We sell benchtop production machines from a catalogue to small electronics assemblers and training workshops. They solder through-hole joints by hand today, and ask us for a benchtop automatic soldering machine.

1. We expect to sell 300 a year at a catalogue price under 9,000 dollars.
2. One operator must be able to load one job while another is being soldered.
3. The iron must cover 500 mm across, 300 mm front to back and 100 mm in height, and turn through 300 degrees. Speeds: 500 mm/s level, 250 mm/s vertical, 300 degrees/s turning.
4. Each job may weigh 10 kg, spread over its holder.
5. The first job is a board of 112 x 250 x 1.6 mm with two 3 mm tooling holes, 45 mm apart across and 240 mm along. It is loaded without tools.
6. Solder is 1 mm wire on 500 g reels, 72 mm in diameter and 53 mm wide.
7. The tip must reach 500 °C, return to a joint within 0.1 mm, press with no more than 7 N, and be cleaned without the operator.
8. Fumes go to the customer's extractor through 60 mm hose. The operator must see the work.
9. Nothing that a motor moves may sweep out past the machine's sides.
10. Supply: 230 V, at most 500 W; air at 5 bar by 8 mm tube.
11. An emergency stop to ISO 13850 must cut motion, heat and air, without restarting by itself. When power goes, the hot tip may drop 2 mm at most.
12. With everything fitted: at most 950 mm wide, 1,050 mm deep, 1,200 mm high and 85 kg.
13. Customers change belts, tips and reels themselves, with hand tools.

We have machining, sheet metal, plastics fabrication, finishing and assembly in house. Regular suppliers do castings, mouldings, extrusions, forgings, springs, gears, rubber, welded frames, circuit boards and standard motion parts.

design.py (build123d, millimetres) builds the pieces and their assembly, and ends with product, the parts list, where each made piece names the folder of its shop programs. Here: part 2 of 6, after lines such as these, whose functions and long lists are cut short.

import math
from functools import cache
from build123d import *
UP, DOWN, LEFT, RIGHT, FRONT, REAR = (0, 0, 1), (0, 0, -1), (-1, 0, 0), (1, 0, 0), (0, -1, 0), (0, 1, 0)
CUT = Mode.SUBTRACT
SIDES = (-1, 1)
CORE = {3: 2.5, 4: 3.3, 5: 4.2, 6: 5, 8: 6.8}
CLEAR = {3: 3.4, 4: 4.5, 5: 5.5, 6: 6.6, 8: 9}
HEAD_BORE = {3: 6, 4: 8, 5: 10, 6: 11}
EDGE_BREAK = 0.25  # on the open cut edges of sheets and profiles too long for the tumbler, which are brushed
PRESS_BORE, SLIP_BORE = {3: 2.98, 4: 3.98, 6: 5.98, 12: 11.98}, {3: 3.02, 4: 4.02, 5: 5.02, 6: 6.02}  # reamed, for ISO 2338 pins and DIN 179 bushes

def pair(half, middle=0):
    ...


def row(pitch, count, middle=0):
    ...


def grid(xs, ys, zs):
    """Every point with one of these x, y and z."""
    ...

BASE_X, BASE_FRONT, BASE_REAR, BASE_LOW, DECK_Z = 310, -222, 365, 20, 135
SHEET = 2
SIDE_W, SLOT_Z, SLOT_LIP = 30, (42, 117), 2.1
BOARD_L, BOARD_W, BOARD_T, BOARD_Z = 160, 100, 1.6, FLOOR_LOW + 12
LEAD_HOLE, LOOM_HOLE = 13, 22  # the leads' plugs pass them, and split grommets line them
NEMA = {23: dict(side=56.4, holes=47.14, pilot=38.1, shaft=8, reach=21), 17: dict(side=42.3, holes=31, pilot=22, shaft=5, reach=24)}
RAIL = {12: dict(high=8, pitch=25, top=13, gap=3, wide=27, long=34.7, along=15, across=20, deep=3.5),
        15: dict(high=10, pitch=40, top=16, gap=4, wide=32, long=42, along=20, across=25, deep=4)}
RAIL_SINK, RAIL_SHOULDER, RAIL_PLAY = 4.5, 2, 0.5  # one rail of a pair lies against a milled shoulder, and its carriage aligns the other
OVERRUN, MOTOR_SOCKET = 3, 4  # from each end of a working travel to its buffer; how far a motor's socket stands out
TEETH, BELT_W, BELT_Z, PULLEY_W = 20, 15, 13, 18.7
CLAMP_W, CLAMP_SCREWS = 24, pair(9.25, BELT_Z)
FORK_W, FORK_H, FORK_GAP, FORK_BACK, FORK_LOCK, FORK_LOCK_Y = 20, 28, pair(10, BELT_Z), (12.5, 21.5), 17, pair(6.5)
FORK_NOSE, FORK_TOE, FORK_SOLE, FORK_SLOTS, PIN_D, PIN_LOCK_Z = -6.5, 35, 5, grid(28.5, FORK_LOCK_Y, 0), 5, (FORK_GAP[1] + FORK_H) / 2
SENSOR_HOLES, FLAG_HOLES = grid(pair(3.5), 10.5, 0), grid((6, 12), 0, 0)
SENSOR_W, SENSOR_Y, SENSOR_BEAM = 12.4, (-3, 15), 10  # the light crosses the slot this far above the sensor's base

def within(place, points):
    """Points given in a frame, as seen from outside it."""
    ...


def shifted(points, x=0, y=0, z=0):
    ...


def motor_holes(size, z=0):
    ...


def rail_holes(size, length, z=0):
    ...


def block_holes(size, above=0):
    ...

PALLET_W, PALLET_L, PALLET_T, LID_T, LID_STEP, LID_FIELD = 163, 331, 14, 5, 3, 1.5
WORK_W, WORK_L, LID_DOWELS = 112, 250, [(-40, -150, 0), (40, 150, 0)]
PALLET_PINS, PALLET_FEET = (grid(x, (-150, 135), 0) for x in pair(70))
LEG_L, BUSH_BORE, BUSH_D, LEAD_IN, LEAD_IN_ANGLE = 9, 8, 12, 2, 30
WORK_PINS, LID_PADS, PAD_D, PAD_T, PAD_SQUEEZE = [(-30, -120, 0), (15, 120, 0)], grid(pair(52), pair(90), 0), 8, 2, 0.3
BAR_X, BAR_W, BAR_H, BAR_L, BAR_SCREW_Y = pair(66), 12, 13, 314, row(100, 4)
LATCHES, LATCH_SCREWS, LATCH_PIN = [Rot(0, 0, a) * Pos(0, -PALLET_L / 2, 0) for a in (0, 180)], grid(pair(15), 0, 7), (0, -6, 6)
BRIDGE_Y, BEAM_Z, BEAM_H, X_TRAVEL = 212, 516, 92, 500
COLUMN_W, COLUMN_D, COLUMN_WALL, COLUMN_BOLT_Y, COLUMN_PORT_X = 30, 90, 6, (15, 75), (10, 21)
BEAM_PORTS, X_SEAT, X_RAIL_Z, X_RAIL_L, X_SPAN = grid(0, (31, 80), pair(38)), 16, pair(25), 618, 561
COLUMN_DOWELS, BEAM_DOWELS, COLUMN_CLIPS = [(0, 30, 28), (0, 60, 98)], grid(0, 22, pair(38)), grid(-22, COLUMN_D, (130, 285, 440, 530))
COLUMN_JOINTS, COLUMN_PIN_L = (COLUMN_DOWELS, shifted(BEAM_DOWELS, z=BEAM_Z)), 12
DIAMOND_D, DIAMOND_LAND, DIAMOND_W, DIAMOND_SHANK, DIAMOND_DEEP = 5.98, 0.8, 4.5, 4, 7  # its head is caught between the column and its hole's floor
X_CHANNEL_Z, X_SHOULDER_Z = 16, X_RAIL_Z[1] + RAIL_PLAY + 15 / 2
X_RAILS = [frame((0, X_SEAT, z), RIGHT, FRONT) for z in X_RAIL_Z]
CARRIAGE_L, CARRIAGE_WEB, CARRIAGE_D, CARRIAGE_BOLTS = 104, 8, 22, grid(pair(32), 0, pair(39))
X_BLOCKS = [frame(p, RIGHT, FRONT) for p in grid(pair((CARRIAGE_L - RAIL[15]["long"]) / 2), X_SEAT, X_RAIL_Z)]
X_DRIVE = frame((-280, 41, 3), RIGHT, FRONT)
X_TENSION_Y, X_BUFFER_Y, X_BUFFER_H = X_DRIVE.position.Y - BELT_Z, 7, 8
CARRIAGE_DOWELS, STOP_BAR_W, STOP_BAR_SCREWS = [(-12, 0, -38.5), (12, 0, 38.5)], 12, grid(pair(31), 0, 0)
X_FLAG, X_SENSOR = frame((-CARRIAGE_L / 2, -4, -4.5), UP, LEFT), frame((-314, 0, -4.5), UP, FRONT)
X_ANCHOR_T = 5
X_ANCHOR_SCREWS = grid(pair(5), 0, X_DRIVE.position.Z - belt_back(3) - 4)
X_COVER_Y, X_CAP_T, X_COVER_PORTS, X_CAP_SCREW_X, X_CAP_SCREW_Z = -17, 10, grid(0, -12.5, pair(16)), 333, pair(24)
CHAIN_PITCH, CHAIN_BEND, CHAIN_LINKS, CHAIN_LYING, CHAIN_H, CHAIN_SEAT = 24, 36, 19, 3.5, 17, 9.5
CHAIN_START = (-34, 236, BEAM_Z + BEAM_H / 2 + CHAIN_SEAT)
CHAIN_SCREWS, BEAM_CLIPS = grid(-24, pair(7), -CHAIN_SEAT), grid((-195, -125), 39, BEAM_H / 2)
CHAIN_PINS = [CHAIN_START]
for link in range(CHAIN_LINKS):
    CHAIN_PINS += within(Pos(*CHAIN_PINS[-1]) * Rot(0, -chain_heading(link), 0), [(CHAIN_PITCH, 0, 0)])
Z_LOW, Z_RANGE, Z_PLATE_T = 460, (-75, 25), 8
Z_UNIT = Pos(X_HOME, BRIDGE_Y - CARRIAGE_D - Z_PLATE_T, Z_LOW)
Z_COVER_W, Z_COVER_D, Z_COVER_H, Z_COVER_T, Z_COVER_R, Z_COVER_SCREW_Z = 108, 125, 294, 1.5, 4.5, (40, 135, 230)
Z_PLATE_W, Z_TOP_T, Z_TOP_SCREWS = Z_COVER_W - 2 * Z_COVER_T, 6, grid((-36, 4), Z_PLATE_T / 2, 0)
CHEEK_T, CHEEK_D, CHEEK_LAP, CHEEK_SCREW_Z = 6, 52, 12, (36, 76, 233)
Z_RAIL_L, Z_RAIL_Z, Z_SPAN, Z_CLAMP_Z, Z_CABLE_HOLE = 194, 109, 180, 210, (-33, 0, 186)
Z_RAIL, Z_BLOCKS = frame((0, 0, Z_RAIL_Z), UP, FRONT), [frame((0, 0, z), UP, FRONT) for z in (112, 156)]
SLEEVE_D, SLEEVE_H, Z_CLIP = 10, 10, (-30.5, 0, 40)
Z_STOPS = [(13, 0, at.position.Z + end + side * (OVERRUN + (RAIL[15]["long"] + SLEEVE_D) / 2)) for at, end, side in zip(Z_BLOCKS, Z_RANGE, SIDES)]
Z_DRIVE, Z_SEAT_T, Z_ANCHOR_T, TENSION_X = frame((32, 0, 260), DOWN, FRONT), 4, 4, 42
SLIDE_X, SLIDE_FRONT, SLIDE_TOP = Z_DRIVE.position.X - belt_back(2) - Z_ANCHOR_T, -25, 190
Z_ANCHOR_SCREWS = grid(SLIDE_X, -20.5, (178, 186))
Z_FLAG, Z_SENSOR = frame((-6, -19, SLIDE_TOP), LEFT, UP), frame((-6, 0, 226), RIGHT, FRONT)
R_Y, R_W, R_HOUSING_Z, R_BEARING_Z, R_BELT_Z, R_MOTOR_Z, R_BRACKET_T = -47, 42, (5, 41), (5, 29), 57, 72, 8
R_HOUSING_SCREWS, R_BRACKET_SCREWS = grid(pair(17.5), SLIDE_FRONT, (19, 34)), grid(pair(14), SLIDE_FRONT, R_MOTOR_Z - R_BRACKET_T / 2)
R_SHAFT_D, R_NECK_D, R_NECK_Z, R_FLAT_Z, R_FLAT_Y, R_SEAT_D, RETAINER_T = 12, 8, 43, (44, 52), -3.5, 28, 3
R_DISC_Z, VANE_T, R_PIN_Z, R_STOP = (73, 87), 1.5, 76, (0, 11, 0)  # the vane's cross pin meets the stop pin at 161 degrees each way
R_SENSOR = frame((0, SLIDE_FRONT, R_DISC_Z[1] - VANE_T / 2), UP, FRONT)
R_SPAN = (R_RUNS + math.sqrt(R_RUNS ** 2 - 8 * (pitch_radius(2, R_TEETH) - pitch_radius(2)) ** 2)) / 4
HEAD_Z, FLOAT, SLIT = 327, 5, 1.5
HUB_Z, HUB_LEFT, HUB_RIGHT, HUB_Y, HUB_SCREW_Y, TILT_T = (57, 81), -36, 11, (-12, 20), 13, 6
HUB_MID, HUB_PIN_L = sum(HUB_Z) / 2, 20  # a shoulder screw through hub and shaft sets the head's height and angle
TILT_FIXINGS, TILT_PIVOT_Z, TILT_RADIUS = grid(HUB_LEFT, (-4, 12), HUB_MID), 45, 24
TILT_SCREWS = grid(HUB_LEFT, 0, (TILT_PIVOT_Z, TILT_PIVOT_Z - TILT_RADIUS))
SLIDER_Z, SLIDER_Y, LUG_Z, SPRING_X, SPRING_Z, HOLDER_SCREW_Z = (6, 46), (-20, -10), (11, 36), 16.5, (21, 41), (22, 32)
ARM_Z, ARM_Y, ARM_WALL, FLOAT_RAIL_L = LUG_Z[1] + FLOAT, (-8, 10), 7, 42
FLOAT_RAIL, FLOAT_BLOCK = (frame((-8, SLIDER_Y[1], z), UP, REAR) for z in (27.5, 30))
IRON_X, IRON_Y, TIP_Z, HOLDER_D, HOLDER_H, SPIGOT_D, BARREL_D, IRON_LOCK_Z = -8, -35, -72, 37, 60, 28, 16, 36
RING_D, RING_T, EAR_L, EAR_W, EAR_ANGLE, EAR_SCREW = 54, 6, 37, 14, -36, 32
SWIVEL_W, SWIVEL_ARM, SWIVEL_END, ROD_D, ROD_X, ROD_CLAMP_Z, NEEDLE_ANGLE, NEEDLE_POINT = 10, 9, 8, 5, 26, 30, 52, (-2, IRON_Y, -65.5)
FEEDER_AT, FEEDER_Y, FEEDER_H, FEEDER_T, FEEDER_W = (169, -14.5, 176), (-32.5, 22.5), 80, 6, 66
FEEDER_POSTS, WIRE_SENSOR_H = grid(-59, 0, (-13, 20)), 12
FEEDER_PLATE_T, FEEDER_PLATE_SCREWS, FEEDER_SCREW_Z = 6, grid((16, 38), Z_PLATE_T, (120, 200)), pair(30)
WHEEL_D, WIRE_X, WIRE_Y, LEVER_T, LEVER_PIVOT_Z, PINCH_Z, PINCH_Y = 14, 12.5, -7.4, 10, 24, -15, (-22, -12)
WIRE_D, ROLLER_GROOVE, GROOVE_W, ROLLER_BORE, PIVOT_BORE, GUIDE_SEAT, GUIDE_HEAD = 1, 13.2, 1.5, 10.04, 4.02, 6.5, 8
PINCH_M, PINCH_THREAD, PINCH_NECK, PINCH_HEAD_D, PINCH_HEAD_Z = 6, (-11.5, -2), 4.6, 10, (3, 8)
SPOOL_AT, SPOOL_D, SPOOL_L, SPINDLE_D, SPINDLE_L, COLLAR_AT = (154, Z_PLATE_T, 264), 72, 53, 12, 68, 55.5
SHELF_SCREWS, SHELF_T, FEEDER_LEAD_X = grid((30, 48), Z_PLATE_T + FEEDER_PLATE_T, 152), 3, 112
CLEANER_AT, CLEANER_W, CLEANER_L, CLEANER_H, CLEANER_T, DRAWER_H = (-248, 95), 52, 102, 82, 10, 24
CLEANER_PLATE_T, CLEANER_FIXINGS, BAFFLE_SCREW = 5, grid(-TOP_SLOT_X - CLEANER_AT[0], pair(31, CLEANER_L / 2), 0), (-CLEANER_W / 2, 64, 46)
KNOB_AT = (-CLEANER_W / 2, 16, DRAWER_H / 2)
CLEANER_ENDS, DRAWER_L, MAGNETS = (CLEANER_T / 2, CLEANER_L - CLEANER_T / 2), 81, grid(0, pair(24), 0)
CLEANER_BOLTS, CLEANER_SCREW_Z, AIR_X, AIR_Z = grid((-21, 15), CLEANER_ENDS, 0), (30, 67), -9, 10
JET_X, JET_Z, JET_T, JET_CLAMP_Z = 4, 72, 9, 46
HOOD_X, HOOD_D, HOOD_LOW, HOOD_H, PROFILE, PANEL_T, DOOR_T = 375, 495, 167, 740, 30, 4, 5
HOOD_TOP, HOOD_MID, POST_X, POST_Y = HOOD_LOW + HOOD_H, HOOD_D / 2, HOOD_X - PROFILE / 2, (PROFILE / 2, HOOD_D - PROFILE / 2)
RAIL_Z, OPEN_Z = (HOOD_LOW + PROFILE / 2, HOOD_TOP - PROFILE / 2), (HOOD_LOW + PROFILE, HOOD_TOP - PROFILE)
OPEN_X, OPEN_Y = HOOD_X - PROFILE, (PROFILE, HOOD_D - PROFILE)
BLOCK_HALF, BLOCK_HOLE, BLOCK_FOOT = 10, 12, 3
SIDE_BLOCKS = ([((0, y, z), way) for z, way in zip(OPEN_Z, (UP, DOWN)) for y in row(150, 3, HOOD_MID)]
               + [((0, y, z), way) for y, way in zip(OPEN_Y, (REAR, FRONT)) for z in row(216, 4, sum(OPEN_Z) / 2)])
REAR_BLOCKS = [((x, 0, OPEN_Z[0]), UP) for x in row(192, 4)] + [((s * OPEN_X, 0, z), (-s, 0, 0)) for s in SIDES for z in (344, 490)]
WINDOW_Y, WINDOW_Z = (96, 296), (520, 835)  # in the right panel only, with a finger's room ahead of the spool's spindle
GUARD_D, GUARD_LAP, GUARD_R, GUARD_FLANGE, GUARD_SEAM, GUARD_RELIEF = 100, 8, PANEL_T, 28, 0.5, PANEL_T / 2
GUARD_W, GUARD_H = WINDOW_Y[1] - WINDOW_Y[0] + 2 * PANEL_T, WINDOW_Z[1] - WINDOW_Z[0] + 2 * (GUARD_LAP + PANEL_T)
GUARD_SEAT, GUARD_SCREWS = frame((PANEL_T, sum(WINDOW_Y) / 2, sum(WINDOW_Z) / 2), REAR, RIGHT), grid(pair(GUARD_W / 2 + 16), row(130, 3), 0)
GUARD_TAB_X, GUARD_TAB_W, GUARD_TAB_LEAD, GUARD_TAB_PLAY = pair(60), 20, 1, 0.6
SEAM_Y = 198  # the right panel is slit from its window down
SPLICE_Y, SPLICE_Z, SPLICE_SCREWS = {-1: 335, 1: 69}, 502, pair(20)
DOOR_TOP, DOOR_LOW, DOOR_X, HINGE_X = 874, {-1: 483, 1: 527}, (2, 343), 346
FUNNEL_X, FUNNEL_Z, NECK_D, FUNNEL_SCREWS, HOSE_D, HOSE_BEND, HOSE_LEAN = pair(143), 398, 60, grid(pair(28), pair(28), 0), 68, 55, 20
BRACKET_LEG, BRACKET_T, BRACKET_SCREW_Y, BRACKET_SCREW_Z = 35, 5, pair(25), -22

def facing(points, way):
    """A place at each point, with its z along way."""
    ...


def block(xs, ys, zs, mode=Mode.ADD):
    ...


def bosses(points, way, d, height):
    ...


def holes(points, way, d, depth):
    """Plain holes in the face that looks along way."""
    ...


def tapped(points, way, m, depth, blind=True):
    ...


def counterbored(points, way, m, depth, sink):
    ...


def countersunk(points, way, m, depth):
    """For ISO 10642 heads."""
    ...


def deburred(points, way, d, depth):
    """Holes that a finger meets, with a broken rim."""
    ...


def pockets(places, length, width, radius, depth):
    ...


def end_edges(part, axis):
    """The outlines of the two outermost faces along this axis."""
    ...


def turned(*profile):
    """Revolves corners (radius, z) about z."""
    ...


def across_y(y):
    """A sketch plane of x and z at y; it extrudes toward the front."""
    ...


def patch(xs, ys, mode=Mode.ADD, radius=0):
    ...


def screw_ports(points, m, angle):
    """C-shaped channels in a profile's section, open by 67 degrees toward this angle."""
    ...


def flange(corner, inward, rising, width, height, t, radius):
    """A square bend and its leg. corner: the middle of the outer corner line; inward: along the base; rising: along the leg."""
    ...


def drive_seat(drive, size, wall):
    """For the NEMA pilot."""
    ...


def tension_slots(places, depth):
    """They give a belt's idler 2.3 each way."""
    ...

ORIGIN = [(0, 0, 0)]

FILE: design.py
def make_pallet():
    with BuildPart() as pallet:
        with BuildSketch():
            RectangleRounded(PALLET_W, PALLET_L, 5)
        extrude(amount=PALLET_T)
        sole = pallet.faces().sort_by(Axis.Z)[0]
        chamfer(sole.edges(), LEAD_IN, LEAD_IN / math.tan(math.radians(LEAD_IN_ANGLE)), reference=sole)  # leads it in between the corners
        pockets([Pos(0, 0, PALLET_T)], WORK_W + 0.4, WORK_L + 0.4, 5.5, BOARD_T)  # the board's seat
        pockets([Pos(0, 0, PALLET_T)], WORK_W - 12, WORK_L - 20, 6, 9)  # room for its parts
        pockets([Pos(0, 0, PALLET_T)], WORK_W + 38, 24, 8, 9)  # a finger reaches under each long edge
        holes(PALLET_PINS + PALLET_FEET, DOWN, PRESS_BORE[6], PALLET_T)
        holes(WORK_PINS, DOWN, PRESS_BORE[3], PALLET_T)
        holes(LID_DOWELS, DOWN, 4, PALLET_T)  # H11, for ISO 8745 grooved pins
        for latch, way in zip(LATCHES, (FRONT, REAR)):
            tapped(within(latch, LATCH_SCREWS), way, 3, 10)
    return pallet.part


def lid(slots, length, width, field):
    """Its four pads hold the board down; the iron reaches it through the slots in a sunk field."""
    with BuildPart() as plate:
        with BuildSketch():
            RectangleRounded(PALLET_W, PALLET_L, 5)
            with Locations(*slots):
                RectangleRounded(length, width, 3.5, mode=CUT)
        extrude(amount=LID_T)
        pockets([Pos(0, 0, LID_T)], *field, 4, LID_FIELD)
        pockets([latch * Pos(0, 0, LID_T) for latch in LATCHES], 20, 10, 3.5, LID_T - LID_STEP)
        holes(LID_DOWELS, DOWN, 4.1, LID_T)
        holes(LID_PADS, DOWN, PAD_D + 1, PAD_T - PAD_SQUEEZE)
        countersunk(grid(BAR_X, BAR_SCREW_Y, 0), DOWN, 4, LID_T)
    return plate.part


def make_long_slot_lid():
    return lid(grid(row(18, 5), pair(55), 0), 11, 102, (96, 222))


def make_cross_slot_lid():
    return lid(grid(0, row(36, 7), 0), 102, 20, (112, 270))


def make_lid_strip():
    """Stiffens the web between the long slots."""
    with BuildPart() as strip:
        with BuildSketch():
            RectangleRounded(90, 4, 1)
        extrude(amount=1)
    return strip.part


def make_fixture_bar():
    with BuildPart() as bar:
        block(pair(BAR_W / 2), pair(BAR_L / 2), (0, BAR_H))
        tapped(grid(0, BAR_SCREW_Y, BAR_H), UP, 4, BAR_H, blind=False)
        holes(grid(pair(3), pair(BAR_L / 2 - 3), BAR_H), UP, 2, 5)
    return bar.part


# ================================================================ Bridge
def column(side):
    """x = 0 is its inner face. The bolts bear inside the inner wall, and are reached through the outer one."""
    top, inner, outer = BEAM_Z + BEAM_H / 2, (-side, 0, 0), (side, 0, 0)
    ports = [(side * x, COLUMN_D / 2) for x in COLUMN_PORT_X]
    bolts = grid(0, COLUMN_BOLT_Y, SLOT_Z) + shifted(BEAM_PORTS, z=BEAM_Z)
    with BuildPart() as post:
        with BuildSketch():
            patch((0, side * COLUMN_W), (0, COLUMN_D), radius=1)
            for room in ((4, 41), (49, 86)):
                patch((side * COLUMN_WALL, side * (COLUMN_W - 5)), room, CUT, 0.5)
            for y in pair(20, COLUMN_D / 2):
                patch((side * (COLUMN_W - 0.6), side * COLUMN_W), pair(1, y), CUT)
            for port, angle in zip(ports, (90, -90)):
                screw_ports([port], 4, side * angle)
        extrude(amount=top)
        block(pair(COLUMN_W), (0, COLUMN_D), (0, BASE_LOW), CUT)
        chamfer(end_edges(post, Axis.Z), EDGE_BREAK)
        chamfer([edge for rim in post.faces().sort_by(Axis.Z)[0].inner_wires() for edge in rim.edges()], EDGE_BREAK)  # its foot stays open
        holes(bolts, inner, CLEAR[6], COLUMN_WALL)
        deburred(shifted(bolts, side * COLUMN_W), outer, HEAD_BORE[6], 5)
        for diamond, dowel in COLUMN_JOINTS:
            holes([diamond], inner, PRESS_BORE[DIAMOND_SHANK], COLUMN_WALL)
            holes([dowel], inner, PRESS_BORE[6], COLUMN_WALL)
        tapped([(0, X_BUFFER_Y, BEAM_Z)], inner, 4, COLUMN_WALL, blind=False)
        tapped(shifted(grid(0, BRACKET_SCREW_Y, BRACKET_SCREW_Z), side * COLUMN_W, COLUMN_D / 2, HOOD_LOW), outer, 5, 5, blind=False)
        tapped([(*p, top) for p in ports], UP, 4, 10, blind=False)
        tapped(shifted(grid(side * (X_CAP_SCREW_X - BASE_X), 0, X_CAP_SCREW_Z), z=BEAM_Z), FRONT, 3, 4, blind=False)
        if side < 0:
            tapped(shifted(within(X_SENSOR, SENSOR_HOLES), BASE_X, 0, BEAM_Z), FRONT, 3, 4, blind=False)
            tapped(COLUMN_CLIPS, REAR, 4, 4, blind=False)
        else:  # belt tension screw
            tension = [(0, X_TENSION_Y, BEAM_Z + X_DRIVE.position.Z)]
            holes(tension, inner, CLEAR[4], COLUMN_WALL)
            deburred(shifted(tension, COLUMN_W), outer, HEAD_BORE[6], 5)
    return post.part


def make_left_column():
    return column(-1)


def make_right_column():
    return column(1)


def make_column_cap():
    with BuildPart() as cap:
        with BuildSketch():
            patch((0, COLUMN_W), pair(COLUMN_D / 2), radius=1)
        extrude(amount=SHEET)
        holes(grid(COLUMN_PORT_X, 0, 0), DOWN, CLEAR[4], SHEET)
    return cap.part


def make_beam():
    """Open in front: two rail seats with the belt's channel between them, and a box behind."""
    half, floor, step = BEAM_H / 2, X_DRIVE.position.Y, X_SEAT - RAIL_SHOULDER
    with BuildPart() as beam:
        with BuildSketch(Plane.YZ):
            Polygon((floor, 0), (floor + 6, 0), (floor + 6, half - 4), (74, half - 4), (74, 33), (86, 33), (86, 0), (COLUMN_D, 0), (COLUMN_D, half),
                    (2, half), (2, half - 4), (step, half - 4), (step, X_SHOULDER_Z), (X_SEAT, X_SHOULDER_Z), (X_SEAT, X_CHANNEL_Z), (floor, X_CHANNEL_Z), align=None)
            patch((X_SEAT + 8, floor), (18.5, 31), CUT)
            mirror(about=Plane.XZ)
            patch((step, X_SEAT), (-X_SHOULDER_Z, RAIL_PLAY - X_SHOULDER_Z))  # the lower rail's datum
            for _, y, z in BEAM_PORTS:
                screw_ports([(y, z)], 6, math.copysign(90, -z))
        extrude(amount=BASE_X, both=True)
        for side in SIDES:
            tapped(shifted(BEAM_PORTS, side * BASE_X), (side, 0, 0), 6, 18, blind=False)
            for pin, depth in zip(shifted(BEAM_DOWELS, side * BASE_X), (DIAMOND_DEEP, 9)):
                holes([pin], (side, 0, 0), SLIP_BORE[6], depth)
        drive_seat(X_DRIVE, 23, 6)
        tension_slots([X_DRIVE * Pos(X_SPAN + FORK_LOCK, y, 0) for y in FORK_LOCK_Y], 6)
        tapped(BEAM_CLIPS, UP, 4, 7)
        tapped(within(X_DRIVE, motor_holes(23)), FRONT, 4, 6, blind=False)
        tapped([p for rail in X_RAILS for p in within(rail, rail_holes(15, X_RAIL_L))], FRONT, 3, 8, blind=False)
        pockets(facing(grid(pair(BASE_X), COLUMN_D, X_DRIVE.position.Z), REAR), 120, 58, 4.5, 4)  # for the motor and the fork's screws
        tapped(shifted(shifted(CHAIN_SCREWS, *CHAIN_START), 0, -BRIDGE_Y, -BEAM_Z), UP, 3, 6)
    return beam.part


def make_x_cover():
    with BuildPart() as cover:
        with BuildSketch(Plane.YZ):
            Polygon((X_COVER_Y, -28), (-12.5, -33), (-9.5, -33), (-14.5, -27), (-14.5, 19), (-9, 33), (-11.5, 33), (X_COVER_Y, 19.5), align=None)
            with Locations(*[p[1:] for p in X_COVER_PORTS]):
                Circle(3.6)
                Rectangle(3, 7.2, align=(Align.MAX, Align.CENTER))
            screw_ports([p[1:] for p in X_COVER_PORTS], 4, 0)
        extrude(amount=BASE_X + COLUMN_W - X_CAP_T, both=True)
        for side in SIDES:
            tapped(shifted(X_COVER_PORTS, side * (BASE_X + COLUMN_W - X_CAP_T)), (side, 0, 0), 4, 10, blind=False)
    return cover.part


def make_x_cover_cap():
    with BuildPart() as cap:
        with BuildSketch(Plane.YZ):
            Polygon((0, -42), (0, 42), (-7, 42), (X_COVER_Y, 30), (X_COVER_Y, -30), (-7, -42), align=None)
        extrude(amount=X_CAP_T)
        holes(X_COVER_PORTS, LEFT, CLEAR[4], X_CAP_T)
        holes(grid(X_CAP_SCREW_X + X_CAP_T - BASE_X - COLUMN_W, 0, X_CAP_SCREW_Z), REAR, CLEAR[3], -X_COVER_Y)
    return cap.part


def make_x_carriage():
    with BuildPart() as carriage:
        block(pair(CARRIAGE_L / 2), (-CARRIAGE_D, 0), pair(43))
        block(pair(CARRIAGE_L / 2), (-CARRIAGE_D, -CARRIAGE_WEB), pair(33.7), CUT)  # the cover passes here
        counterbored([p for at in X_BLOCKS for p in within(at, block_holes(15, CARRIAGE_D))], FRONT, 3, CARRIAGE_D, CARRIAGE_D - 4.8)
        counterbored(shifted(X_ANCHOR_SCREWS, y=-CARRIAGE_WEB), FRONT, 3, CARRIAGE_WEB, 3.2)
        tapped(shifted(CARRIAGE_BOLTS, y=-CARRIAGE_D), FRONT, 4, 10)
        counterbored(shifted(STOP_BAR_SCREWS, y=-CARRIAGE_WEB), FRONT, 4, CARRIAGE_WEB, 4.2)
        holes(CARRIAGE_DOWELS, REAR, PRESS_BORE[4], CARRIAGE_D)
        tapped(within(X_FLAG, FLAG_HOLES), LEFT, 3, 5)
    return carriage.part


def make_x_stop_bar():
    """It lies between the rails, and meets the buffers on the columns."""
    with BuildPart() as bar:
        block(pair(BASE_X - X_BUFFER_H - OVERRUN - X_TRAVEL / 2), (0, STOP_BAR_W), pair(STOP_BAR_W / 2))
        tapped(STOP_BAR_SCREWS, FRONT, 4, STOP_BAR_W, blind=False)
    return bar.part


def make_x_anchor():
    reach = X_DRIVE.position.Y
    with BuildPart() as anchor:
        block(pair(9), (0, reach - 1), (-X_ANCHOR_T, 0))
        block(pair(9), (0, 13), (-8, 0))
        holes([(0, reach - z, 0) for z in CLAMP_SCREWS], UP, CLEAR[3], X_ANCHOR_T)
        tapped([(x, 0, -4) for x, _, _ in X_ANCHOR_SCREWS], FRONT, 3, 9)
    return anchor.part


def make_chain_shelf():
    """Its tongue carries the chain's moving end, and leaves the last links free to bend down."""
    end = Vector(CHAIN_PINS[-1]) - Z_UNIT.position
    back, top, width, ledge, radius = Z_PLATE_T + FEEDER_PLATE_T, end.Z - CHAIN_SEAT, (-8, 56), 19, 1.5 * SHELF_T
    with BuildPart() as shelf:
        block(width, (back + SHELF_T + radius, back + ledge), (top - SHELF_T, top))
        block((width[0], end.X - 10), (back + ledge, end.Y + 18), (top - SHELF_T, top))
        flange((sum(width) / 2, back, top), REAR, DOWN, width[1] - width[0], 36, SHELF_T, radius)
        holes(SHELF_SCREWS, FRONT, CLEAR[4], SHELF_T)
        tapped(shifted(CHAIN_SCREWS, *end), UP, 3, SHELF_T, blind=False)
    return shelf.part


# ================================================================ Z and R unit
def make_z_plate():
    top = Z_COVER_H - Z_TOP_T
    with BuildPart() as plate:
        block(pair(Z_PLATE_W / 2), (0, Z_PLATE_T), (2, top))
        drive_seat(Z_DRIVE, 17, Z_PLATE_T)
        tapped(within(Z_DRIVE, shifted(FORK_SLOTS, Z_SPAN)), FRONT, 3, Z_PLATE_T, blind=False)
        pockets(facing(within(Z_DRIVE, [(0, 8, -Z_PLATE_T)]), REAR), 60, 44, 5.5, Z_PLATE_T - Z_SEAT_T)  # brings the motor's bearing close to the belt
        tapped(Z_STOPS, FRONT, 4, Z_PLATE_T, blind=False)
        countersunk(within(Z_DRIVE, motor_holes(17)), FRONT, 3, Z_SEAT_T)
        holes(shifted(CARRIAGE_DOWELS, z=BEAM_Z - Z_LOW), FRONT, SLIP_BORE[4], Z_PLATE_T)
        counterbored(shifted(CARRIAGE_BOLTS, z=BEAM_Z - Z_LOW), FRONT, 4, Z_PLATE_T, 4.2)
        holes(within(Z_DRIVE, grid(Z_SPAN + TENSION_X, FORK_LOCK_Y, 0)), FRONT, CLEAR[3], Z_PLATE_T)
        holes([Z_CABLE_HOLE], FRONT, LOOM_HOLE, Z_PLATE_T)
        tapped(within(Z_RAIL, rail_holes(15, Z_RAIL_L)) + within(Z_SENSOR, SENSOR_HOLES), FRONT, 3, Z_PLATE_T, blind=False)
        tapped([Z_CLIP] + shifted(FEEDER_PLATE_SCREWS, y=-Z_PLATE_T), FRONT, 4, Z_PLATE_T, blind=False)
        tapped(shifted(Z_TOP_SCREWS, z=top), UP, 4, 8)
        holes(grid(pair((Z_PLATE_W - CHEEK_T) / 2), 0, CHEEK_SCREW_Z), FRONT, CLEAR[3], Z_PLATE_T)
    return plate.part


def make_z_cheek():
    with BuildPart() as cheek:
        block(pair(CHEEK_T / 2), (-CHEEK_D, 0), (2, Z_COVER_H - Z_TOP_T))
        tapped(grid(0, 0, CHEEK_SCREW_Z), REAR, 3, 8)
        tapped(grid(CHEEK_T / 2, CHEEK_LAP / 2 - CHEEK_D, Z_COVER_SCREW_Z), RIGHT, 3, CHEEK_T, blind=False)
    return cheek.part


def make_z_top():
    with BuildPart() as top:
        block(pair(Z_PLATE_W / 2 - 0.3), (Z_PLATE_T - Z_COVER_D + Z_COVER_T + 0.3, Z_PLATE_T + 2), (-Z_TOP_T, 0))
        fillet(top.edges().filter_by(Axis.Z).group_by(Axis.Y)[0], Z_COVER_R)
        countersunk(Z_TOP_SCREWS, UP, 4, Z_TOP_T)
    return top.part


def make_z_cover():
    leg = Z_COVER_D - Z_PLATE_T - CHEEK_D + CHEEK_LAP
    with BuildPart() as cover:
        block(pair(Z_COVER_W / 2 - Z_COVER_T - Z_COVER_R), (0, Z_COVER_T), (0, Z_COVER_H))
        for side in SIDES:
            flange((side * Z_COVER_W / 2, 0, Z_COVER_H / 2), (-side, 0, 0), REAR, Z_COVER_H, leg, Z_COVER_T, Z_COVER_R)
            holes(grid(side * Z_COVER_W / 2, leg - CHEEK_LAP / 2, Z_COVER_SCREW_Z), (side, 0, 0), CLEAR[3], Z_COVER_T)
    return cover.part


def make_tension_block():
    with BuildPart() as abutment:
        block(pair(4), pair(FORK_W / 2), (0, 19))
        holes([(4, 0, BELT_Z)], RIGHT, CLEAR[4], 8)
        tapped(grid(0, FORK_LOCK_Y, 0), DOWN, 3, 7.5)
    return abutment.part


def make_z_slide():
    thick = -SLIDE_FRONT - RAIL[15]["top"]
    with BuildPart() as slide:
        block(pair(SLIDE_X), (SLIDE_FRONT, SLIDE_FRONT + thick), (R_HOUSING_Z[0], SLIDE_TOP))
        counterbored([p for at in Z_BLOCKS for p in within(at, block_holes(15, thick))], FRONT, 3, thick, thick - 4.8)
        tapped(R_HOUSING_SCREWS + within(R_SENSOR, SENSOR_HOLES), FRONT, 3, thick, blind=False)
        counterbored(shifted(R_BRACKET_SCREWS, y=thick), REAR, 4, thick, thick / 2)
        tapped(Z_ANCHOR_SCREWS, RIGHT, 3, 7)
        tapped(within(Z_FLAG, FLAG_HOLES), UP, 3, 5)
    return slide.part


def make_z_anchor():
    with BuildPart() as anchor:
        block((0, Z_ANCHOR_T), pair(CLAMP_W / 2, -BELT_Z), (172, Z_CLAMP_Z + CLAMP_W / 2))
        countersunk(shifted(Z_ANCHOR_SCREWS, Z_ANCHOR_T - SLIDE_X), RIGHT, 3, Z_ANCHOR_T)
        holes([(0, -z, Z_CLAMP_Z) for z in CLAMP_SCREWS], LEFT, CLEAR[3], Z_ANCHOR_T)
    return anchor.part


def make_r_housing():
    low, high = R_HOUSING_Z
    with BuildPart() as housing:
        block(pair(R_W / 2), (-R_W / 2, SLIDE_FRONT - R_Y), R_HOUSING_Z)
        holes([(0, 0, low)], DOWN, R_SEAT_D, R_BEARING_Z[1] + 9 - low)  # H7, for two 6001 bearings and their wave spring
        holes([(0, 0, low)], DOWN, 24, high - low)
        chamfer(housing.edges().filter_by(GeomType.CIRCLE).sort_by(Axis.Z)[0], 0.35)
        tapped(motor_holes(17, low), DOWN, 3, 8)
        holes(shifted(R_HOUSING_SCREWS, y=-R_Y), REAR, CLEAR[3], R_W + 1)
    return housing.part


def make_r_retainer():
    with BuildPart() as retainer:
        with BuildSketch():
            RectangleRounded(R_W, R_W, 3)
            Circle(12, mode=CUT)
        extrude(amount=RETAINER_T)
        holes(motor_holes(17), DOWN, CLEAR[3], RETAINER_T)
    return retainer.part


def make_r_motor_bracket():
    """The motor slides 1.5 each way in its slots, to tension the belt."""
    motor, pilot = Pos(0, -R_SPAN, 0) * Rot(0, 0, 90), NEMA[17]["pilot"] + 0.1
    with BuildPart() as bracket:
        block(pair(R_W / 2), (-R_SPAN - R_W / 2 - 1, SLIDE_FRONT - R_Y), (-R_BRACKET_T, 0))
        pockets([motor], pilot + 3, pilot, pilot / 2, R_BRACKET_T)
        pockets([motor * Pos(*p) for p in motor_holes(17)], CLEAR[3] + 3, CLEAR[3], CLEAR[3] / 2, R_BRACKET_T)
        holes(ORIGIN, UP, R_NECK_D + 2, R_BRACKET_T)
        holes([R_STOP], UP, PRESS_BORE[4], R_BRACKET_T)
        tapped(shifted(R_BRACKET_SCREWS, 0, -R_Y, -R_MOTOR_Z), REAR, 4, 13)
    return bracket.part

def r_shaft_outline():
    """A bearing is pressed on an m5 seat against each side of the collar; the ends are eased so that they pass. The neck carries pulley and vane."""
    low, seat, eased = HEAD_Z + HUB_Z[0] - Z_LOW, R_SHAFT_D / 2 + 0.005, R_SHAFT_D / 2 - 0.01
    (first, second), neck, top = R_BEARING_Z, R_NECK_D / 2 - 0.01, R_DISC_Z[1]
    return [(0, low), (eased - 0.5, low), (eased, low + 0.5), (eased, first - 2), (seat, first - 1), (seat, first + 8), (7.5, first + 8),
            (7.5, second), (seat, second), (seat, second + 9), (eased, second + 10), (eased, R_NECK_Z - 0.5), (eased - 0.5, R_NECK_Z),
            (neck, R_NECK_Z), (neck, top - 0.5), (neck - 0.5, top), (0, top)]


def make_r_shaft():
    with BuildPart() as shaft:
        turned(*r_shaft_outline())
        block(pair(R_NECK_D), (-R_NECK_D, R_FLAT_Y), R_FLAT_Z, CUT)  # for the pulley's set screw
        holes([(0, R_NECK_D / 2, R_PIN_Z)], REAR, 3, R_NECK_D)  # for the vane's ISO 8752 pin
        holes([(R_SHAFT_D / 2, 0, HEAD_Z + HUB_MID - Z_LOW)], RIGHT, SLIP_BORE[4], R_SHAFT_D)
    return shaft.part


def make_r_home_disc():
    """A half-moon vane: the sensor is dark on one side of home and light on the other, so the way home is always known."""
    (low, high), hub, rim = R_DISC_Z, R_NECK_D / 2 + 3, SLIDE_FRONT - R_Y - SENSOR_BEAM + 3
    with BuildPart() as disc:
        with BuildSketch(Plane.XY.offset(high)) as vane:
            Circle(rim)
            patch((-rim, 0), pair(rim), CUT)
            Circle(hub)
            fillet([v for v in vane.vertices() if abs(v.X) < 0.1 and abs(v.Y) < hub + 0.1], 3.2)
        extrude(amount=-VANE_T)
        bosses([(0, 0, low)], UP, 2 * hub, high - low)
        holes([(0, 0, high)], UP, R_NECK_D, high - low)
        holes([(0, hub, R_PIN_Z)], REAR, 3, 2 * hub)
    return disc.part


# ================================================================ Head
def make_hub():
    with BuildPart() as hub:
        block((HUB_LEFT, HUB_RIGHT), HUB_Y, HUB_Z)
        chamfer(hub.edges().filter_by(Axis.Z).group_by(Axis.X)[-1], 2)
        holes([(0, 0, HUB_Z[1])], UP, R_SHAFT_D, HUB_Z[1] - HUB_Z[0])
        block(pair(SLIT / 2), (0, HUB_Y[1]), HUB_Z, CUT)
        holes([(HUB_RIGHT, HUB_SCREW_Y, HUB_MID)], RIGHT, CLEAR[4], HUB_RIGHT)
        tapped([(0, HUB_SCREW_Y, HUB_MID)], RIGHT, 4, 11)
        holes([(HUB_RIGHT, 0, HUB_MID)], RIGHT, SLIP_BORE[4], HUB_PIN_L + 0.5)
        tapped([(HUB_RIGHT - HUB_PIN_L, 0, HUB_MID)], RIGHT, 3, 8)
        tapped(TILT_FIXINGS, LEFT, 4, 8)
    return hub.part


def make_tilt_plate():
    with BuildPart() as plate:
        with BuildSketch(Plane.YZ):
            patch(HUB_Y, (12, HUB_Z[1]), radius=3)
            with BuildLine(mode=Mode.PRIVATE):
                swing = CenterArc((0, TILT_PIVOT_Z), TILT_RADIUS, -105, 40)
            SlotArc(swing, CLEAR[4], mode=CUT)  # sets the iron's tilt
        extrude(amount=-TILT_T)
        holes(shifted(TILT_FIXINGS + TILT_SCREWS[:1], -HUB_LEFT), RIGHT, CLEAR[4], TILT_T)
    return plate.part


def make_tilt_arm():
    """Its back wall carries the block in which the iron floats; its finger takes the spring and the stop screw."""
    low, high = 12, ARM_Z + 10
    with BuildPart() as arm:
        with BuildSketch(across_y(ARM_Y[1])) as outline:
            patch((HUB_LEFT, 34), (low, high))
            patch((5.5, 50), (0, ARM_Z), CUT, 3.2)
        extrude(outline.sketch, amount=ARM_Y[1] - ARM_Y[0])
        block((HUB_LEFT + 12, 9), (ARM_Y[0], ARM_Y[1] - ARM_WALL), (low, high), CUT)
        holes(within(FLOAT_BLOCK, block_holes(12)), FRONT, CLEAR[3], ARM_WALL)
        tapped(TILT_SCREWS, LEFT, 4, 8)
        tapped([(SPRING_X, 0, ARM_Z)], DOWN, 5, high - ARM_Z, blind=False)
    return arm.part


def make_slider():
    thick = SLIDER_Y[1] - SLIDER_Y[0]
    with BuildPart() as slider:
        block((-23, 24), SLIDER_Y, SLIDER_Z)
        block((9, 24), (SLIDER_Y[1], 8), LUG_Z)
        holes([(SPRING_X, 0, LUG_Z[0])], DOWN, CLEAR[6], LUG_Z[1] - LUG_Z[0])
        holes([(SPRING_X, 0, LUG_Z[1])], UP, 9, LUG_Z[1] - SPRING_Z[0])
        tapped(within(FLOAT_RAIL, rail_holes(12, FLOAT_RAIL_L)), REAR, 3, thick, blind=False)
        counterbored(grid(IRON_X, SLIDER_Y[1], HOLDER_SCREW_Z), REAR, 3, thick, 3.5)
        tapped([(ROD_X - SWIVEL_ARM, SLIDER_Y[0], ROD_CLAMP_Z)], FRONT, 3, 8)
    return slider.part


def make_iron_holder():
    r, bore, flat = HOLDER_D / 2, BARREL_D / 2, SLIDER_Y[0] - IRON_Y
    with BuildPart() as holder:
        turned((bore, 0), (SPIGOT_D / 2 - 0.5, 0), (SPIGOT_D / 2 - 0.01, 0.5), (SPIGOT_D / 2 - 0.01, RING_T), (r, RING_T), (r, 41), (14.5, HOLDER_H - 1), (13.5, HOLDER_H), (bore, HOLDER_H))
        block(pair(r), (flat, r), (0, HOLDER_H), CUT)
        with Locations((0, 0, 24)), PolarLocations(12, 6, 170, 240):  # cooling holes
            Cylinder(3.25, 14, rotation=(0, 90, 0), mode=CUT)
        tapped(grid(0, flat, HOLDER_SCREW_Z), REAR, 3, 9, blind=False)
        tapped([(r, 0, IRON_LOCK_Z)], RIGHT, 4, 12, blind=False)
    return holder.part


def make_iron_ring():
    with BuildPart() as ring:
        with BuildSketch() as plan:
            Circle(RING_D / 2)
            patch((0, EAR_L), pair(EAR_W / 2))
            fillet([v for v in plan.vertices() if 0 < v.X < EAR_L - 1], 3.2)
            Circle(SPIGOT_D / 2, mode=CUT)
            patch((0, EAR_L), pair(SLIT / 2), CUT)
        extrude(amount=RING_T)
        holes([(EAR_SCREW, -EAR_W / 2, RING_T / 2)], FRONT, CLEAR[3], EAR_W / 2)
        tapped([(EAR_SCREW, 0, RING_T / 2)], FRONT, 3, EAR_W / 2, blind=False)
    return ring.part


def make_swivel_block():
    with BuildPart() as swivel:
        block((-SWIVEL_END, SWIVEL_ARM + 5), pair(SWIVEL_W / 2), pair(SWIVEL_W / 2))
        chamfer(swivel.edges().filter_by(Axis.Y), 1.5)
        holes([(0, 0, SWIVEL_W / 2)], UP, ROD_D + 0.1, SWIVEL_W)
        holes([(SWIVEL_ARM, SWIVEL_W / 2, 0)], REAR, CLEAR[3], SWIVEL_W)
        tapped([(-SWIVEL_END, 0, 0)], LEFT, 3, SWIVEL_END, blind=False)
    return swivel.part


def rod(length):
    with BuildPart() as pin:
        bosses(ORIGIN, UP, ROD_D, length)
        chamfer(pin.edges().filter_by(GeomType.CIRCLE), 0.4)
    return pin.part


def make_needle_rod():
    return rod(84)


def make_jet_rod():
    return rod(36)


def coil(outer, wire, length):
    with BuildPart() as spring:
        turned((outer / 2 - wire, 0), (outer / 2, 0), (outer / 2, length), (outer / 2 - wire, length))
    return spring.part


HEAD_COIL, PINCH_COIL = (8, 0.5, SPRING_Z[1] - SPRING_Z[0]), (5, 0.7, PINCH_Y[1] - PINCH_Y[0])


def make_head_spring():
    return coil(*HEAD_COIL)


def make_pinch_spring():
    return coil(*PINCH_COIL)


# ================================================================ Wire feeder
def make_feeder_plate():
    with BuildPart() as plate:
        with BuildSketch(across_y(Z_PLATE_T + FEEDER_PLATE_T)) as outline:
            Polygon((8, 106), (175, 106), (175, 280), (133, 280), (133, 228), (8, 228), align=None)
            fillet(outline.vertices(), 6)
        extrude(amount=FEEDER_PLATE_T)
        holes(FEEDER_PLATE_SCREWS, FRONT, CLEAR[4], FEEDER_PLATE_T)
        holes(shifted(grid(-FEEDER_T / 2, FEEDER_Y[1], FEEDER_SCREW_Z), *FEEDER_AT), FRONT, CLEAR[3], FEEDER_PLATE_T)
        holes([SPOOL_AT], FRONT, CLEAR[6], FEEDER_PLATE_T)
        holes([(FEEDER_LEAD_X, Z_PLATE_T, FEEDER_AT[2])], FRONT, LEAD_HOLE, FEEDER_PLATE_T)  # the motor's lead
        tapped(SHELF_SCREWS, REAR, 4, FEEDER_PLATE_T, blind=False)
        tapped(shifted(shifted(FEEDER_POSTS, y=FEEDER_Y[1]), *FEEDER_AT), FRONT, 3, FEEDER_PLATE_T, blind=False)
    return plate.part


def make_feeder_body():
    half = FEEDER_H / 2
    with BuildPart() as body:
        block((-FEEDER_T, 0), FEEDER_Y, pair(half))
        for side in SIDES:  # lugs for the wire guides
            block((0, 19), pair(7, WIRE_Y), (side * (half - 8), side * half))
            holes([(WIRE_X, WIRE_Y, side * half)], (0, 0, side), GUIDE_SEAT, 8)  # H7
        block((0, LEVER_T + 1), (FEEDER_Y[0], FEEDER_Y[0] + 6), pair(7, PINCH_Z))
        tapped([(LEVER_T / 2, FEEDER_Y[0], PINCH_Z)], FRONT, PINCH_M, 6, blind=False)
        holes(ORIGIN, RIGHT, NEMA[17]["pilot"] + 0.1, FEEDER_T)
        counterbored(within(Rot(0, 90, 0), motor_holes(17)), RIGHT, 3, FEEDER_T, 3.3)
        tapped([(0, -WHEEL_D, LEVER_PIVOT_Z)], RIGHT, 3, FEEDER_T, blind=False)
        for y, way in zip(FEEDER_Y, (FRONT, REAR)):
            tapped(grid(-FEEDER_T / 2, y, FEEDER_SCREW_Z), way, 3, 8)
    return body.part


def make_feeder_cover():
    half, deep = FEEDER_H / 2 + 2, FEEDER_Y[1] - FEEDER_Y[0]
    with BuildPart() as cover:
        block((3 - FEEDER_W, 0), (-1, 0), pair(half - 2))
        block((2 - FEEDER_W, 0), (-1, 0), pair(half - 3))
        flange((-FEEDER_W, -1, 0), RIGHT, REAR, 2 * (half - 3), deep, 1, 1)
        for side in SIDES:
            flange(((3 - FEEDER_W) / 2, -1, side * half), (0, 0, -side), REAR, FEEDER_W - 3, deep, 1, 1)
        holes(grid(-FEEDER_T / 2, 0, FEEDER_SCREW_Z) + FEEDER_POSTS + [(-14, 0, -28), (-17, 0, -35)], REAR, CLEAR[3], 1)
        pockets(facing([(-40, -1, -26)], FRONT), 26, 11, 5.5, 1)
    return cover.part


def make_feed_wheel():  # knurled where the wire runs
    r = WHEEL_D / 2
    with BuildPart() as wheel:
        turned((2.5, 1), (r - 0.5, 1), (r, 1.5), (r, 15.5), (r - 0.5, 16), (2.5, 16))
        tapped([(0, -r, 6)], FRONT, 3, r - 1, blind=False)
    return wheel.part


def make_pinch_roller():
    r, bore, root, half = WHEEL_D / 2, ROLLER_BORE / 2, ROLLER_GROOVE / 2, GROOVE_W / 2
    with BuildPart() as roller:
        turned((bore, -2), (r, -2), (r, -half), (root, -half), (root, half), (r, half), (r, 2), (bore, 2))  # a 623 bearing is bonded in
    return roller.part


def make_pinch_lever():
    with BuildPart() as lever:
        with BuildSketch(Plane.YZ.offset(0.1)):
            patch(pair(5), (-29, LEVER_PIVOT_Z + 5), radius=4)
        extrude(amount=LEVER_T - 0.2)
        bosses([(LEVER_T - 0.1, 0, 0)], RIGHT, 5, WIRE_X - 2 - LEVER_T + 0.1)  # meets the bearing's inner ring only
        holes([(0, 0, LEVER_PIVOT_Z)], LEFT, PIVOT_BORE, LEVER_T)
        tapped(ORIGIN, LEFT, 3, WIRE_X, blind=False)
        holes([(LEVER_T / 2, -5, PINCH_Z)], FRONT, 5.8, 5 + WHEEL_D + PINCH_Y[1])
    return lever.part


def make_pinch_screw():
    """Its pin seats and guides the spring, and ends the lever's lift. Its shoulder stops it after one turn, with the pin still clear of the lever."""
    r, neck, head, (start, end), (low, high) = PINCH_M / 2, PINCH_NECK / 2, PINCH_HEAD_D / 2, PINCH_THREAD, PINCH_HEAD_Z
    with BuildPart() as screw:
        turned((0, start - 7.2), (1.4, start - 7.2), (1.7, start - 6.9), (1.7, start), (r - 0.5, start), (r, start + 0.5), (r, end), (neck, end), (neck, 0),
               (4, 0), (4, low), (head, low), (head, high), (0, high))
    return screw.part


def make_wire_guide():
    seat = GUIDE_SEAT / 2 + 0.015
    with BuildPart() as guide:
        turned((0.8, -26), (1.6, -26), (2, -16), (2, -8), (seat - 0.3, -8), (seat, -7), (seat, 0), (5, 0), (5, GUIDE_HEAD), (1.2, GUIDE_HEAD), (1.2, -16), (0.8, -16))
        tapped([(0, 0, GUIDE_HEAD)], UP, 5, 5)
    return guide.part


def make_spindle():
    r = SPINDLE_D / 2 - 0.02
    with BuildPart() as spindle:
        turned((0, 0), (9, 0), (9, 2), (r, 2), (r, SPINDLE_L - 1), (r - 1, SPINDLE_L), (0, SPINDLE_L))
        tapped(ORIGIN, DOWN, 6, 12)
    return spindle.part


def make_spool_collar():
    with BuildPart() as collar:
        turned((SPINDLE_D / 2, 0), (10, 0), (10.5, 0.5), (10.5, 9.5), (10, 10), (SPINDLE_D / 2, 10))
        tapped([(0, 10.5, 5)], REAR, 4, 6, blind=False)
    return collar.part


# ================================================================ Tip cleaner
def make_cleaner_plate():
    """Screwed to the left side's top slot; the drawer's magnets hold on it."""
    with BuildPart() as plate:
        with BuildSketch():
            patch((-BASE_X - CLEANER_AT[0], CLEANER_W / 2 + 4), (-20, CLEANER_L + 6), radius=2)
        extrude(amount=-CLEANER_PLATE_T)
        countersunk(CLEANER_FIXINGS, UP, 4, CLEANER_PLATE_T)
        countersunk(shifted(CLEANER_BOLTS, z=-CLEANER_PLATE_T), DOWN, 4, CLEANER_PLATE_T)
        holes([(AIR_X, CLEANER_T / 2, 0)], UP, 11, CLEANER_PLATE_T)
    return plate.part


def make_cleaner_back():
    half = CLEANER_W / 2 - 1
    with BuildPart() as wall:
        block(pair(half), (0, CLEANER_T), (0, CLEANER_H - 1.2))
        chamfer(wall.edges().filter_by(Axis.Y).group_by(Axis.Z)[-1], 1.5)
        tapped(CLEANER_BOLTS[::2], DOWN, 4, 10)
        for side in SIDES:
            tapped(grid(side * half, CLEANER_T / 2, CLEANER_SCREW_Z), (side, 0, 0), 3, 6)
    return wall.part


def make_cleaner_block():
    blank = make_cleaner_back()
    with BuildPart() as front:
        add(blank)
        holes([(AIR_X, CLEANER_T / 2, 0)], DOWN, CORE[5], AIR_Z + 4)  # the air's way up from the valve
        tapped([(AIR_X, CLEANER_T / 2, 0)], DOWN, 5, 6, blind=False)
        tapped([(AIR_X, 0, AIR_Z)], FRONT, 5, 5.4)
        holes([(JET_X, 0, JET_Z)], FRONT, 7, CLEANER_T)
        tapped([(JET_X - SWIVEL_ARM, 0, JET_CLAMP_Z)], FRONT, 3, CLEANER_T, blind=False)
    return front.part


def make_cleaner_hood():
    half = CLEANER_W / 2
    with BuildPart() as hood:
        block((-half, 1 - half), (0, CLEANER_L), (DRAWER_H + 0.5, CLEANER_H - 2))
        flange((-half, CLEANER_L / 2, CLEANER_H), DOWN, RIGHT, CLEANER_L, CLEANER_W - 1.5, 1, 1)
        holes(grid(-half, CLEANER_ENDS, CLEANER_SCREW_Z) + [BAFFLE_SCREW], LEFT, CLEAR[3], 1)
        pockets([Pos(0, 42, CLEANER_H)], 34, 56, 6, 1)
    return hood.part


def make_cleaner_baffle():
    """The blown solder strikes it and drops into the drawer."""
    wall, (_, y, _), heights = 1 - CLEANER_W / 2, BAFFLE_SCREW, (DRAWER_H + 2, CLEANER_H - 2)
    with BuildPart() as baffle:
        block((wall, wall + 1), (y - 8, y + 12), heights)
        flange((wall, y + 14, sum(heights) / 2), FRONT, RIGHT, heights[1] - heights[0], CLEANER_W - 4, 1, 1)
        holes([BAFFLE_SCREW], LEFT, CLEAR[3], 2)
    return baffle.part


def make_cleaner_side():
    """It runs down to the plate, and is the drawer's stop."""
    with BuildPart() as side:
        with BuildSketch(Plane.YZ):
            patch((0, CLEANER_L), (0.5, CLEANER_H), radius=1.5)
        extrude(amount=-1)
        holes(grid(0, CLEANER_ENDS, CLEANER_SCREW_Z), RIGHT, CLEAR[3], 1)
    return side.part


def make_waste_drawer():
    with BuildPart() as drawer:
        block((-CLEANER_W / 2, CLEANER_W / 2 - 1), pair(DRAWER_L / 2), (0, DRAWER_H))
        pockets([Pos(1, 0, DRAWER_H)], CLEANER_W - 10, DRAWER_L - 6, 6, DRAWER_H - 5)
        tapped([KNOB_AT], LEFT, 4, 6, blind=False)
        holes(MAGNETS, DOWN, 10.1, 3)
    return drawer.part


def make_air_jet():
    """Air enters from the front and leaves to the rear, through the block, at the tip."""
    with BuildPart() as jet:
        block((-16, 7), pair(JET_T / 2), (-11, 6))
        holes([(0, 0, -11)], DOWN, ROD_D + 0.1, 6)
        tapped([(-16, 0, -8)], LEFT, 3, 16, blind=False)
        tapped([(0, -JET_T / 2, 0)], FRONT, 5, 5.2)
        holes([(0, JET_T / 2, 0)], REAR, 1.5, JET_T / 2)
    return jet.part


# ================================================================ Hood
@cache
def profile_section():
    """Profile 30 x 30, slot 8."""
    half = PROFILE / 2
    lip = half - SLOT_LIP
    with BuildSketch() as section:
        RectangleRounded(PROFILE, PROFILE, 2)
        with PolarLocations(0, 4):
            Polygon((half, -4.1), (half, 4.1), (lip, 4.1), (lip, 8.25), (10.2, 8.25), (6, 4.05), (6, -4.05), (10.2, -8.25), (lip, -8.25), (lip, -4.1), align=None, mode=CUT)
        Circle(CORE[8] / 2, mode=CUT)
        with GridLocations(23.2, 23.2, 2, 2):
            Circle(1.8, mode=CUT)
    return section.sketch


def make_hood_post():
    with BuildPart() as post:
        extrude(profile_section(), amount=HOOD_H)
        chamfer(end_edges(post, Axis.Z), EDGE_BREAK)
        heights = tuple(z - HOOD_LOW for z in RAIL_Z)  # key holes to the joint screws
        holes(grid(0, -PROFILE / 2, heights), FRONT, 6.5, PROFILE)
        holes(grid(-PROFILE / 2, 0, heights), LEFT, 6.5, PROFILE)
    return post.part


def hood_rail(length):
    with BuildPart() as rail:
        extrude(profile_section(), amount=length / 2, both=True)
        for side in SIDES:
            tapped([(0, 0, side * length / 2)], (0, 0, side), 8, 22, blind=False)
    return rail.part


def make_side_rail():
    return hood_rail(OPEN_Y[1] - OPEN_Y[0])


def make_cross_rail():
    return hood_rail(2 * OPEN_X)


def make_hood_bracket():
    with BuildPart() as bracket:
        with BuildSketch(Plane.XZ):
            patch((0, BRACKET_LEG), (-BRACKET_T, 0))
            patch((0, BRACKET_T), (-BRACKET_LEG, 0))
        extrude(amount=COLUMN_D / 2, both=True)
        holes(grid(0, BRACKET_SCREW_Y, BRACKET_SCREW_Z), LEFT, CLEAR[5], BRACKET_T)
        holes(grid(POST_X - BASE_X - COLUMN_W, BRACKET_SCREW_Y, 0), UP, CLEAR[5], BRACKET_T)
    return bracket.part


def block_screws(blocks):
    return [tuple(Vector(p) + Vector(way) * BLOCK_HOLE) for p, way in blocks]


def side_panel(side):
    """At the end of the X travel, spool and feeder run through the right window into the feeder guard, and the feed tube bows back over the sill."""
    with BuildPart() as panel:
        with BuildSketch(Plane.YZ):
            patch((OPEN_Y[0] + 1, OPEN_Y[1] - 1), (OPEN_Z[0] + 1, OPEN_Z[1] - 1), radius=2)
            if side > 0:
                patch(WINDOW_Y, WINDOW_Z, CUT, 12)
                patch(pair(PANEL_T / 2, SEAM_Y), (OPEN_Z[0], WINDOW_Z[1]), CUT)
        extrude(amount=side * PANEL_T)
        holes(block_screws(SIDE_BLOCKS), (-side, 0, 0), CLEAR[5], PANEL_T)
        holes(shifted(grid(0, SPLICE_SCREWS, SPLICE_Z), y=SPLICE_Y[side]), (-side, 0, 0), CLEAR[4], PANEL_T)
        if side > 0:  # for the feeder guard's screws and tabs
            holes(within(GUARD_SEAT, GUARD_SCREWS), RIGHT, CLEAR[4], PANEL_T)
            for _, y, z in within(GUARD_SEAT, grid(GUARD_TAB_X, pair((GUARD_H - PANEL_T) / 2), 0)):
                block((0, PANEL_T), pair((GUARD_TAB_W + GUARD_TAB_PLAY) / 2, y), pair((PANEL_T + GUARD_TAB_PLAY) / 2, z), CUT)
    return panel.part


def make_left_panel():
    return side_panel(-1)


def make_right_panel():
    return side_panel(1)


def make_feeder_guard():
    """A fixed guard, bent hot from one blank. z = 0 is the panel's outer face; the walls' flanges are screwed to it, and tabs on floor and roof locate it."""
    bend = GUARD_R + PANEL_T
    half_w, half_h, shoulder = GUARD_W / 2 - bend, GUARD_H / 2 - bend, GUARD_D - bend - GUARD_RELIEF
    with BuildPart() as guard:
        block(pair(half_w), pair(half_h), (GUARD_D - PANEL_T, GUARD_D))
        holes(grid(pair(half_w), pair(half_h), GUARD_D), UP, 2 * GUARD_RELIEF, PANEL_T)
        for side in SIDES:
            wall, end, high = side * (GUARD_W / 2 - PANEL_T), side * (GUARD_H - PANEL_T) / 2, GUARD_H - 2 * (PANEL_T + GUARD_SEAM)
            flange((side * GUARD_W / 2, 0, GUARD_D), (-side, 0, 0), DOWN, 2 * (half_h - GUARD_RELIEF), GUARD_D - shoulder, PANEL_T, GUARD_R)
            flange((wall, 0, 0), (side, 0, 0), UP, high, shoulder, PANEL_T, GUARD_R)
            block((wall + side * bend, side * (GUARD_W / 2 + GUARD_FLANGE)), pair(high / 2), (0, PANEL_T))
            flange((0, side * GUARD_H / 2, GUARD_D), (0, -side, 0), DOWN, 2 * (half_w - GUARD_RELIEF), GUARD_D - shoulder, PANEL_T, GUARD_R)
            with BuildSketch(across_y(end)) as flap:
                patch(pair(GUARD_W / 2), (GUARD_SEAM, shoulder))
                for x in GUARD_TAB_X:
                    patch(pair(GUARD_TAB_W / 2, x), (-PANEL_T, GUARD_SEAM))
                chamfer(flap.vertices().group_by(Axis.Y)[0], GUARD_TAB_LEAD)
            extrude(amount=PANEL_T / 2, both=True)
        fillet([edge for rim in (0, -1) for edge in guard.edges().filter_by(Axis.Z).group_by(Axis.X)[rim]], GUARD_R)
        holes(GUARD_SCREWS, DOWN, CLEAR[4], PANEL_T)
    return guard.part


def make_panel_plate():
    with BuildPart() as plate:
        with BuildSketch(Plane.YZ):
            RectangleRounded(70, 31, 1.5)
        extrude(amount=PANEL_T / 2, both=True)
        tapped(grid(PANEL_T / 2, SPLICE_SCREWS, 0), RIGHT, 4, PANEL_T, blind=False)
    return plate.part


def make_back_panel():
    with BuildPart() as panel:
        with BuildSketch(across_y(PANEL_T)):
            patch(pair(OPEN_X - 1), (OPEN_Z[0] + 1, DOOR_LOW[1] - 4), radius=2)
        extrude(amount=PANEL_T)
        holes(block_screws(REAR_BLOCKS), FRONT, CLEAR[5], PANEL_T)
        holes(grid(FUNNEL_X, 0, FUNNEL_Z), FRONT, NECK_D + 1, PANEL_T)
        holes([p for at in facing(grid(FUNNEL_X, 0, FUNNEL_Z), REAR) for p in within(at, FUNNEL_SCREWS)], FRONT, CLEAR[4], PANEL_T)
    return panel.part
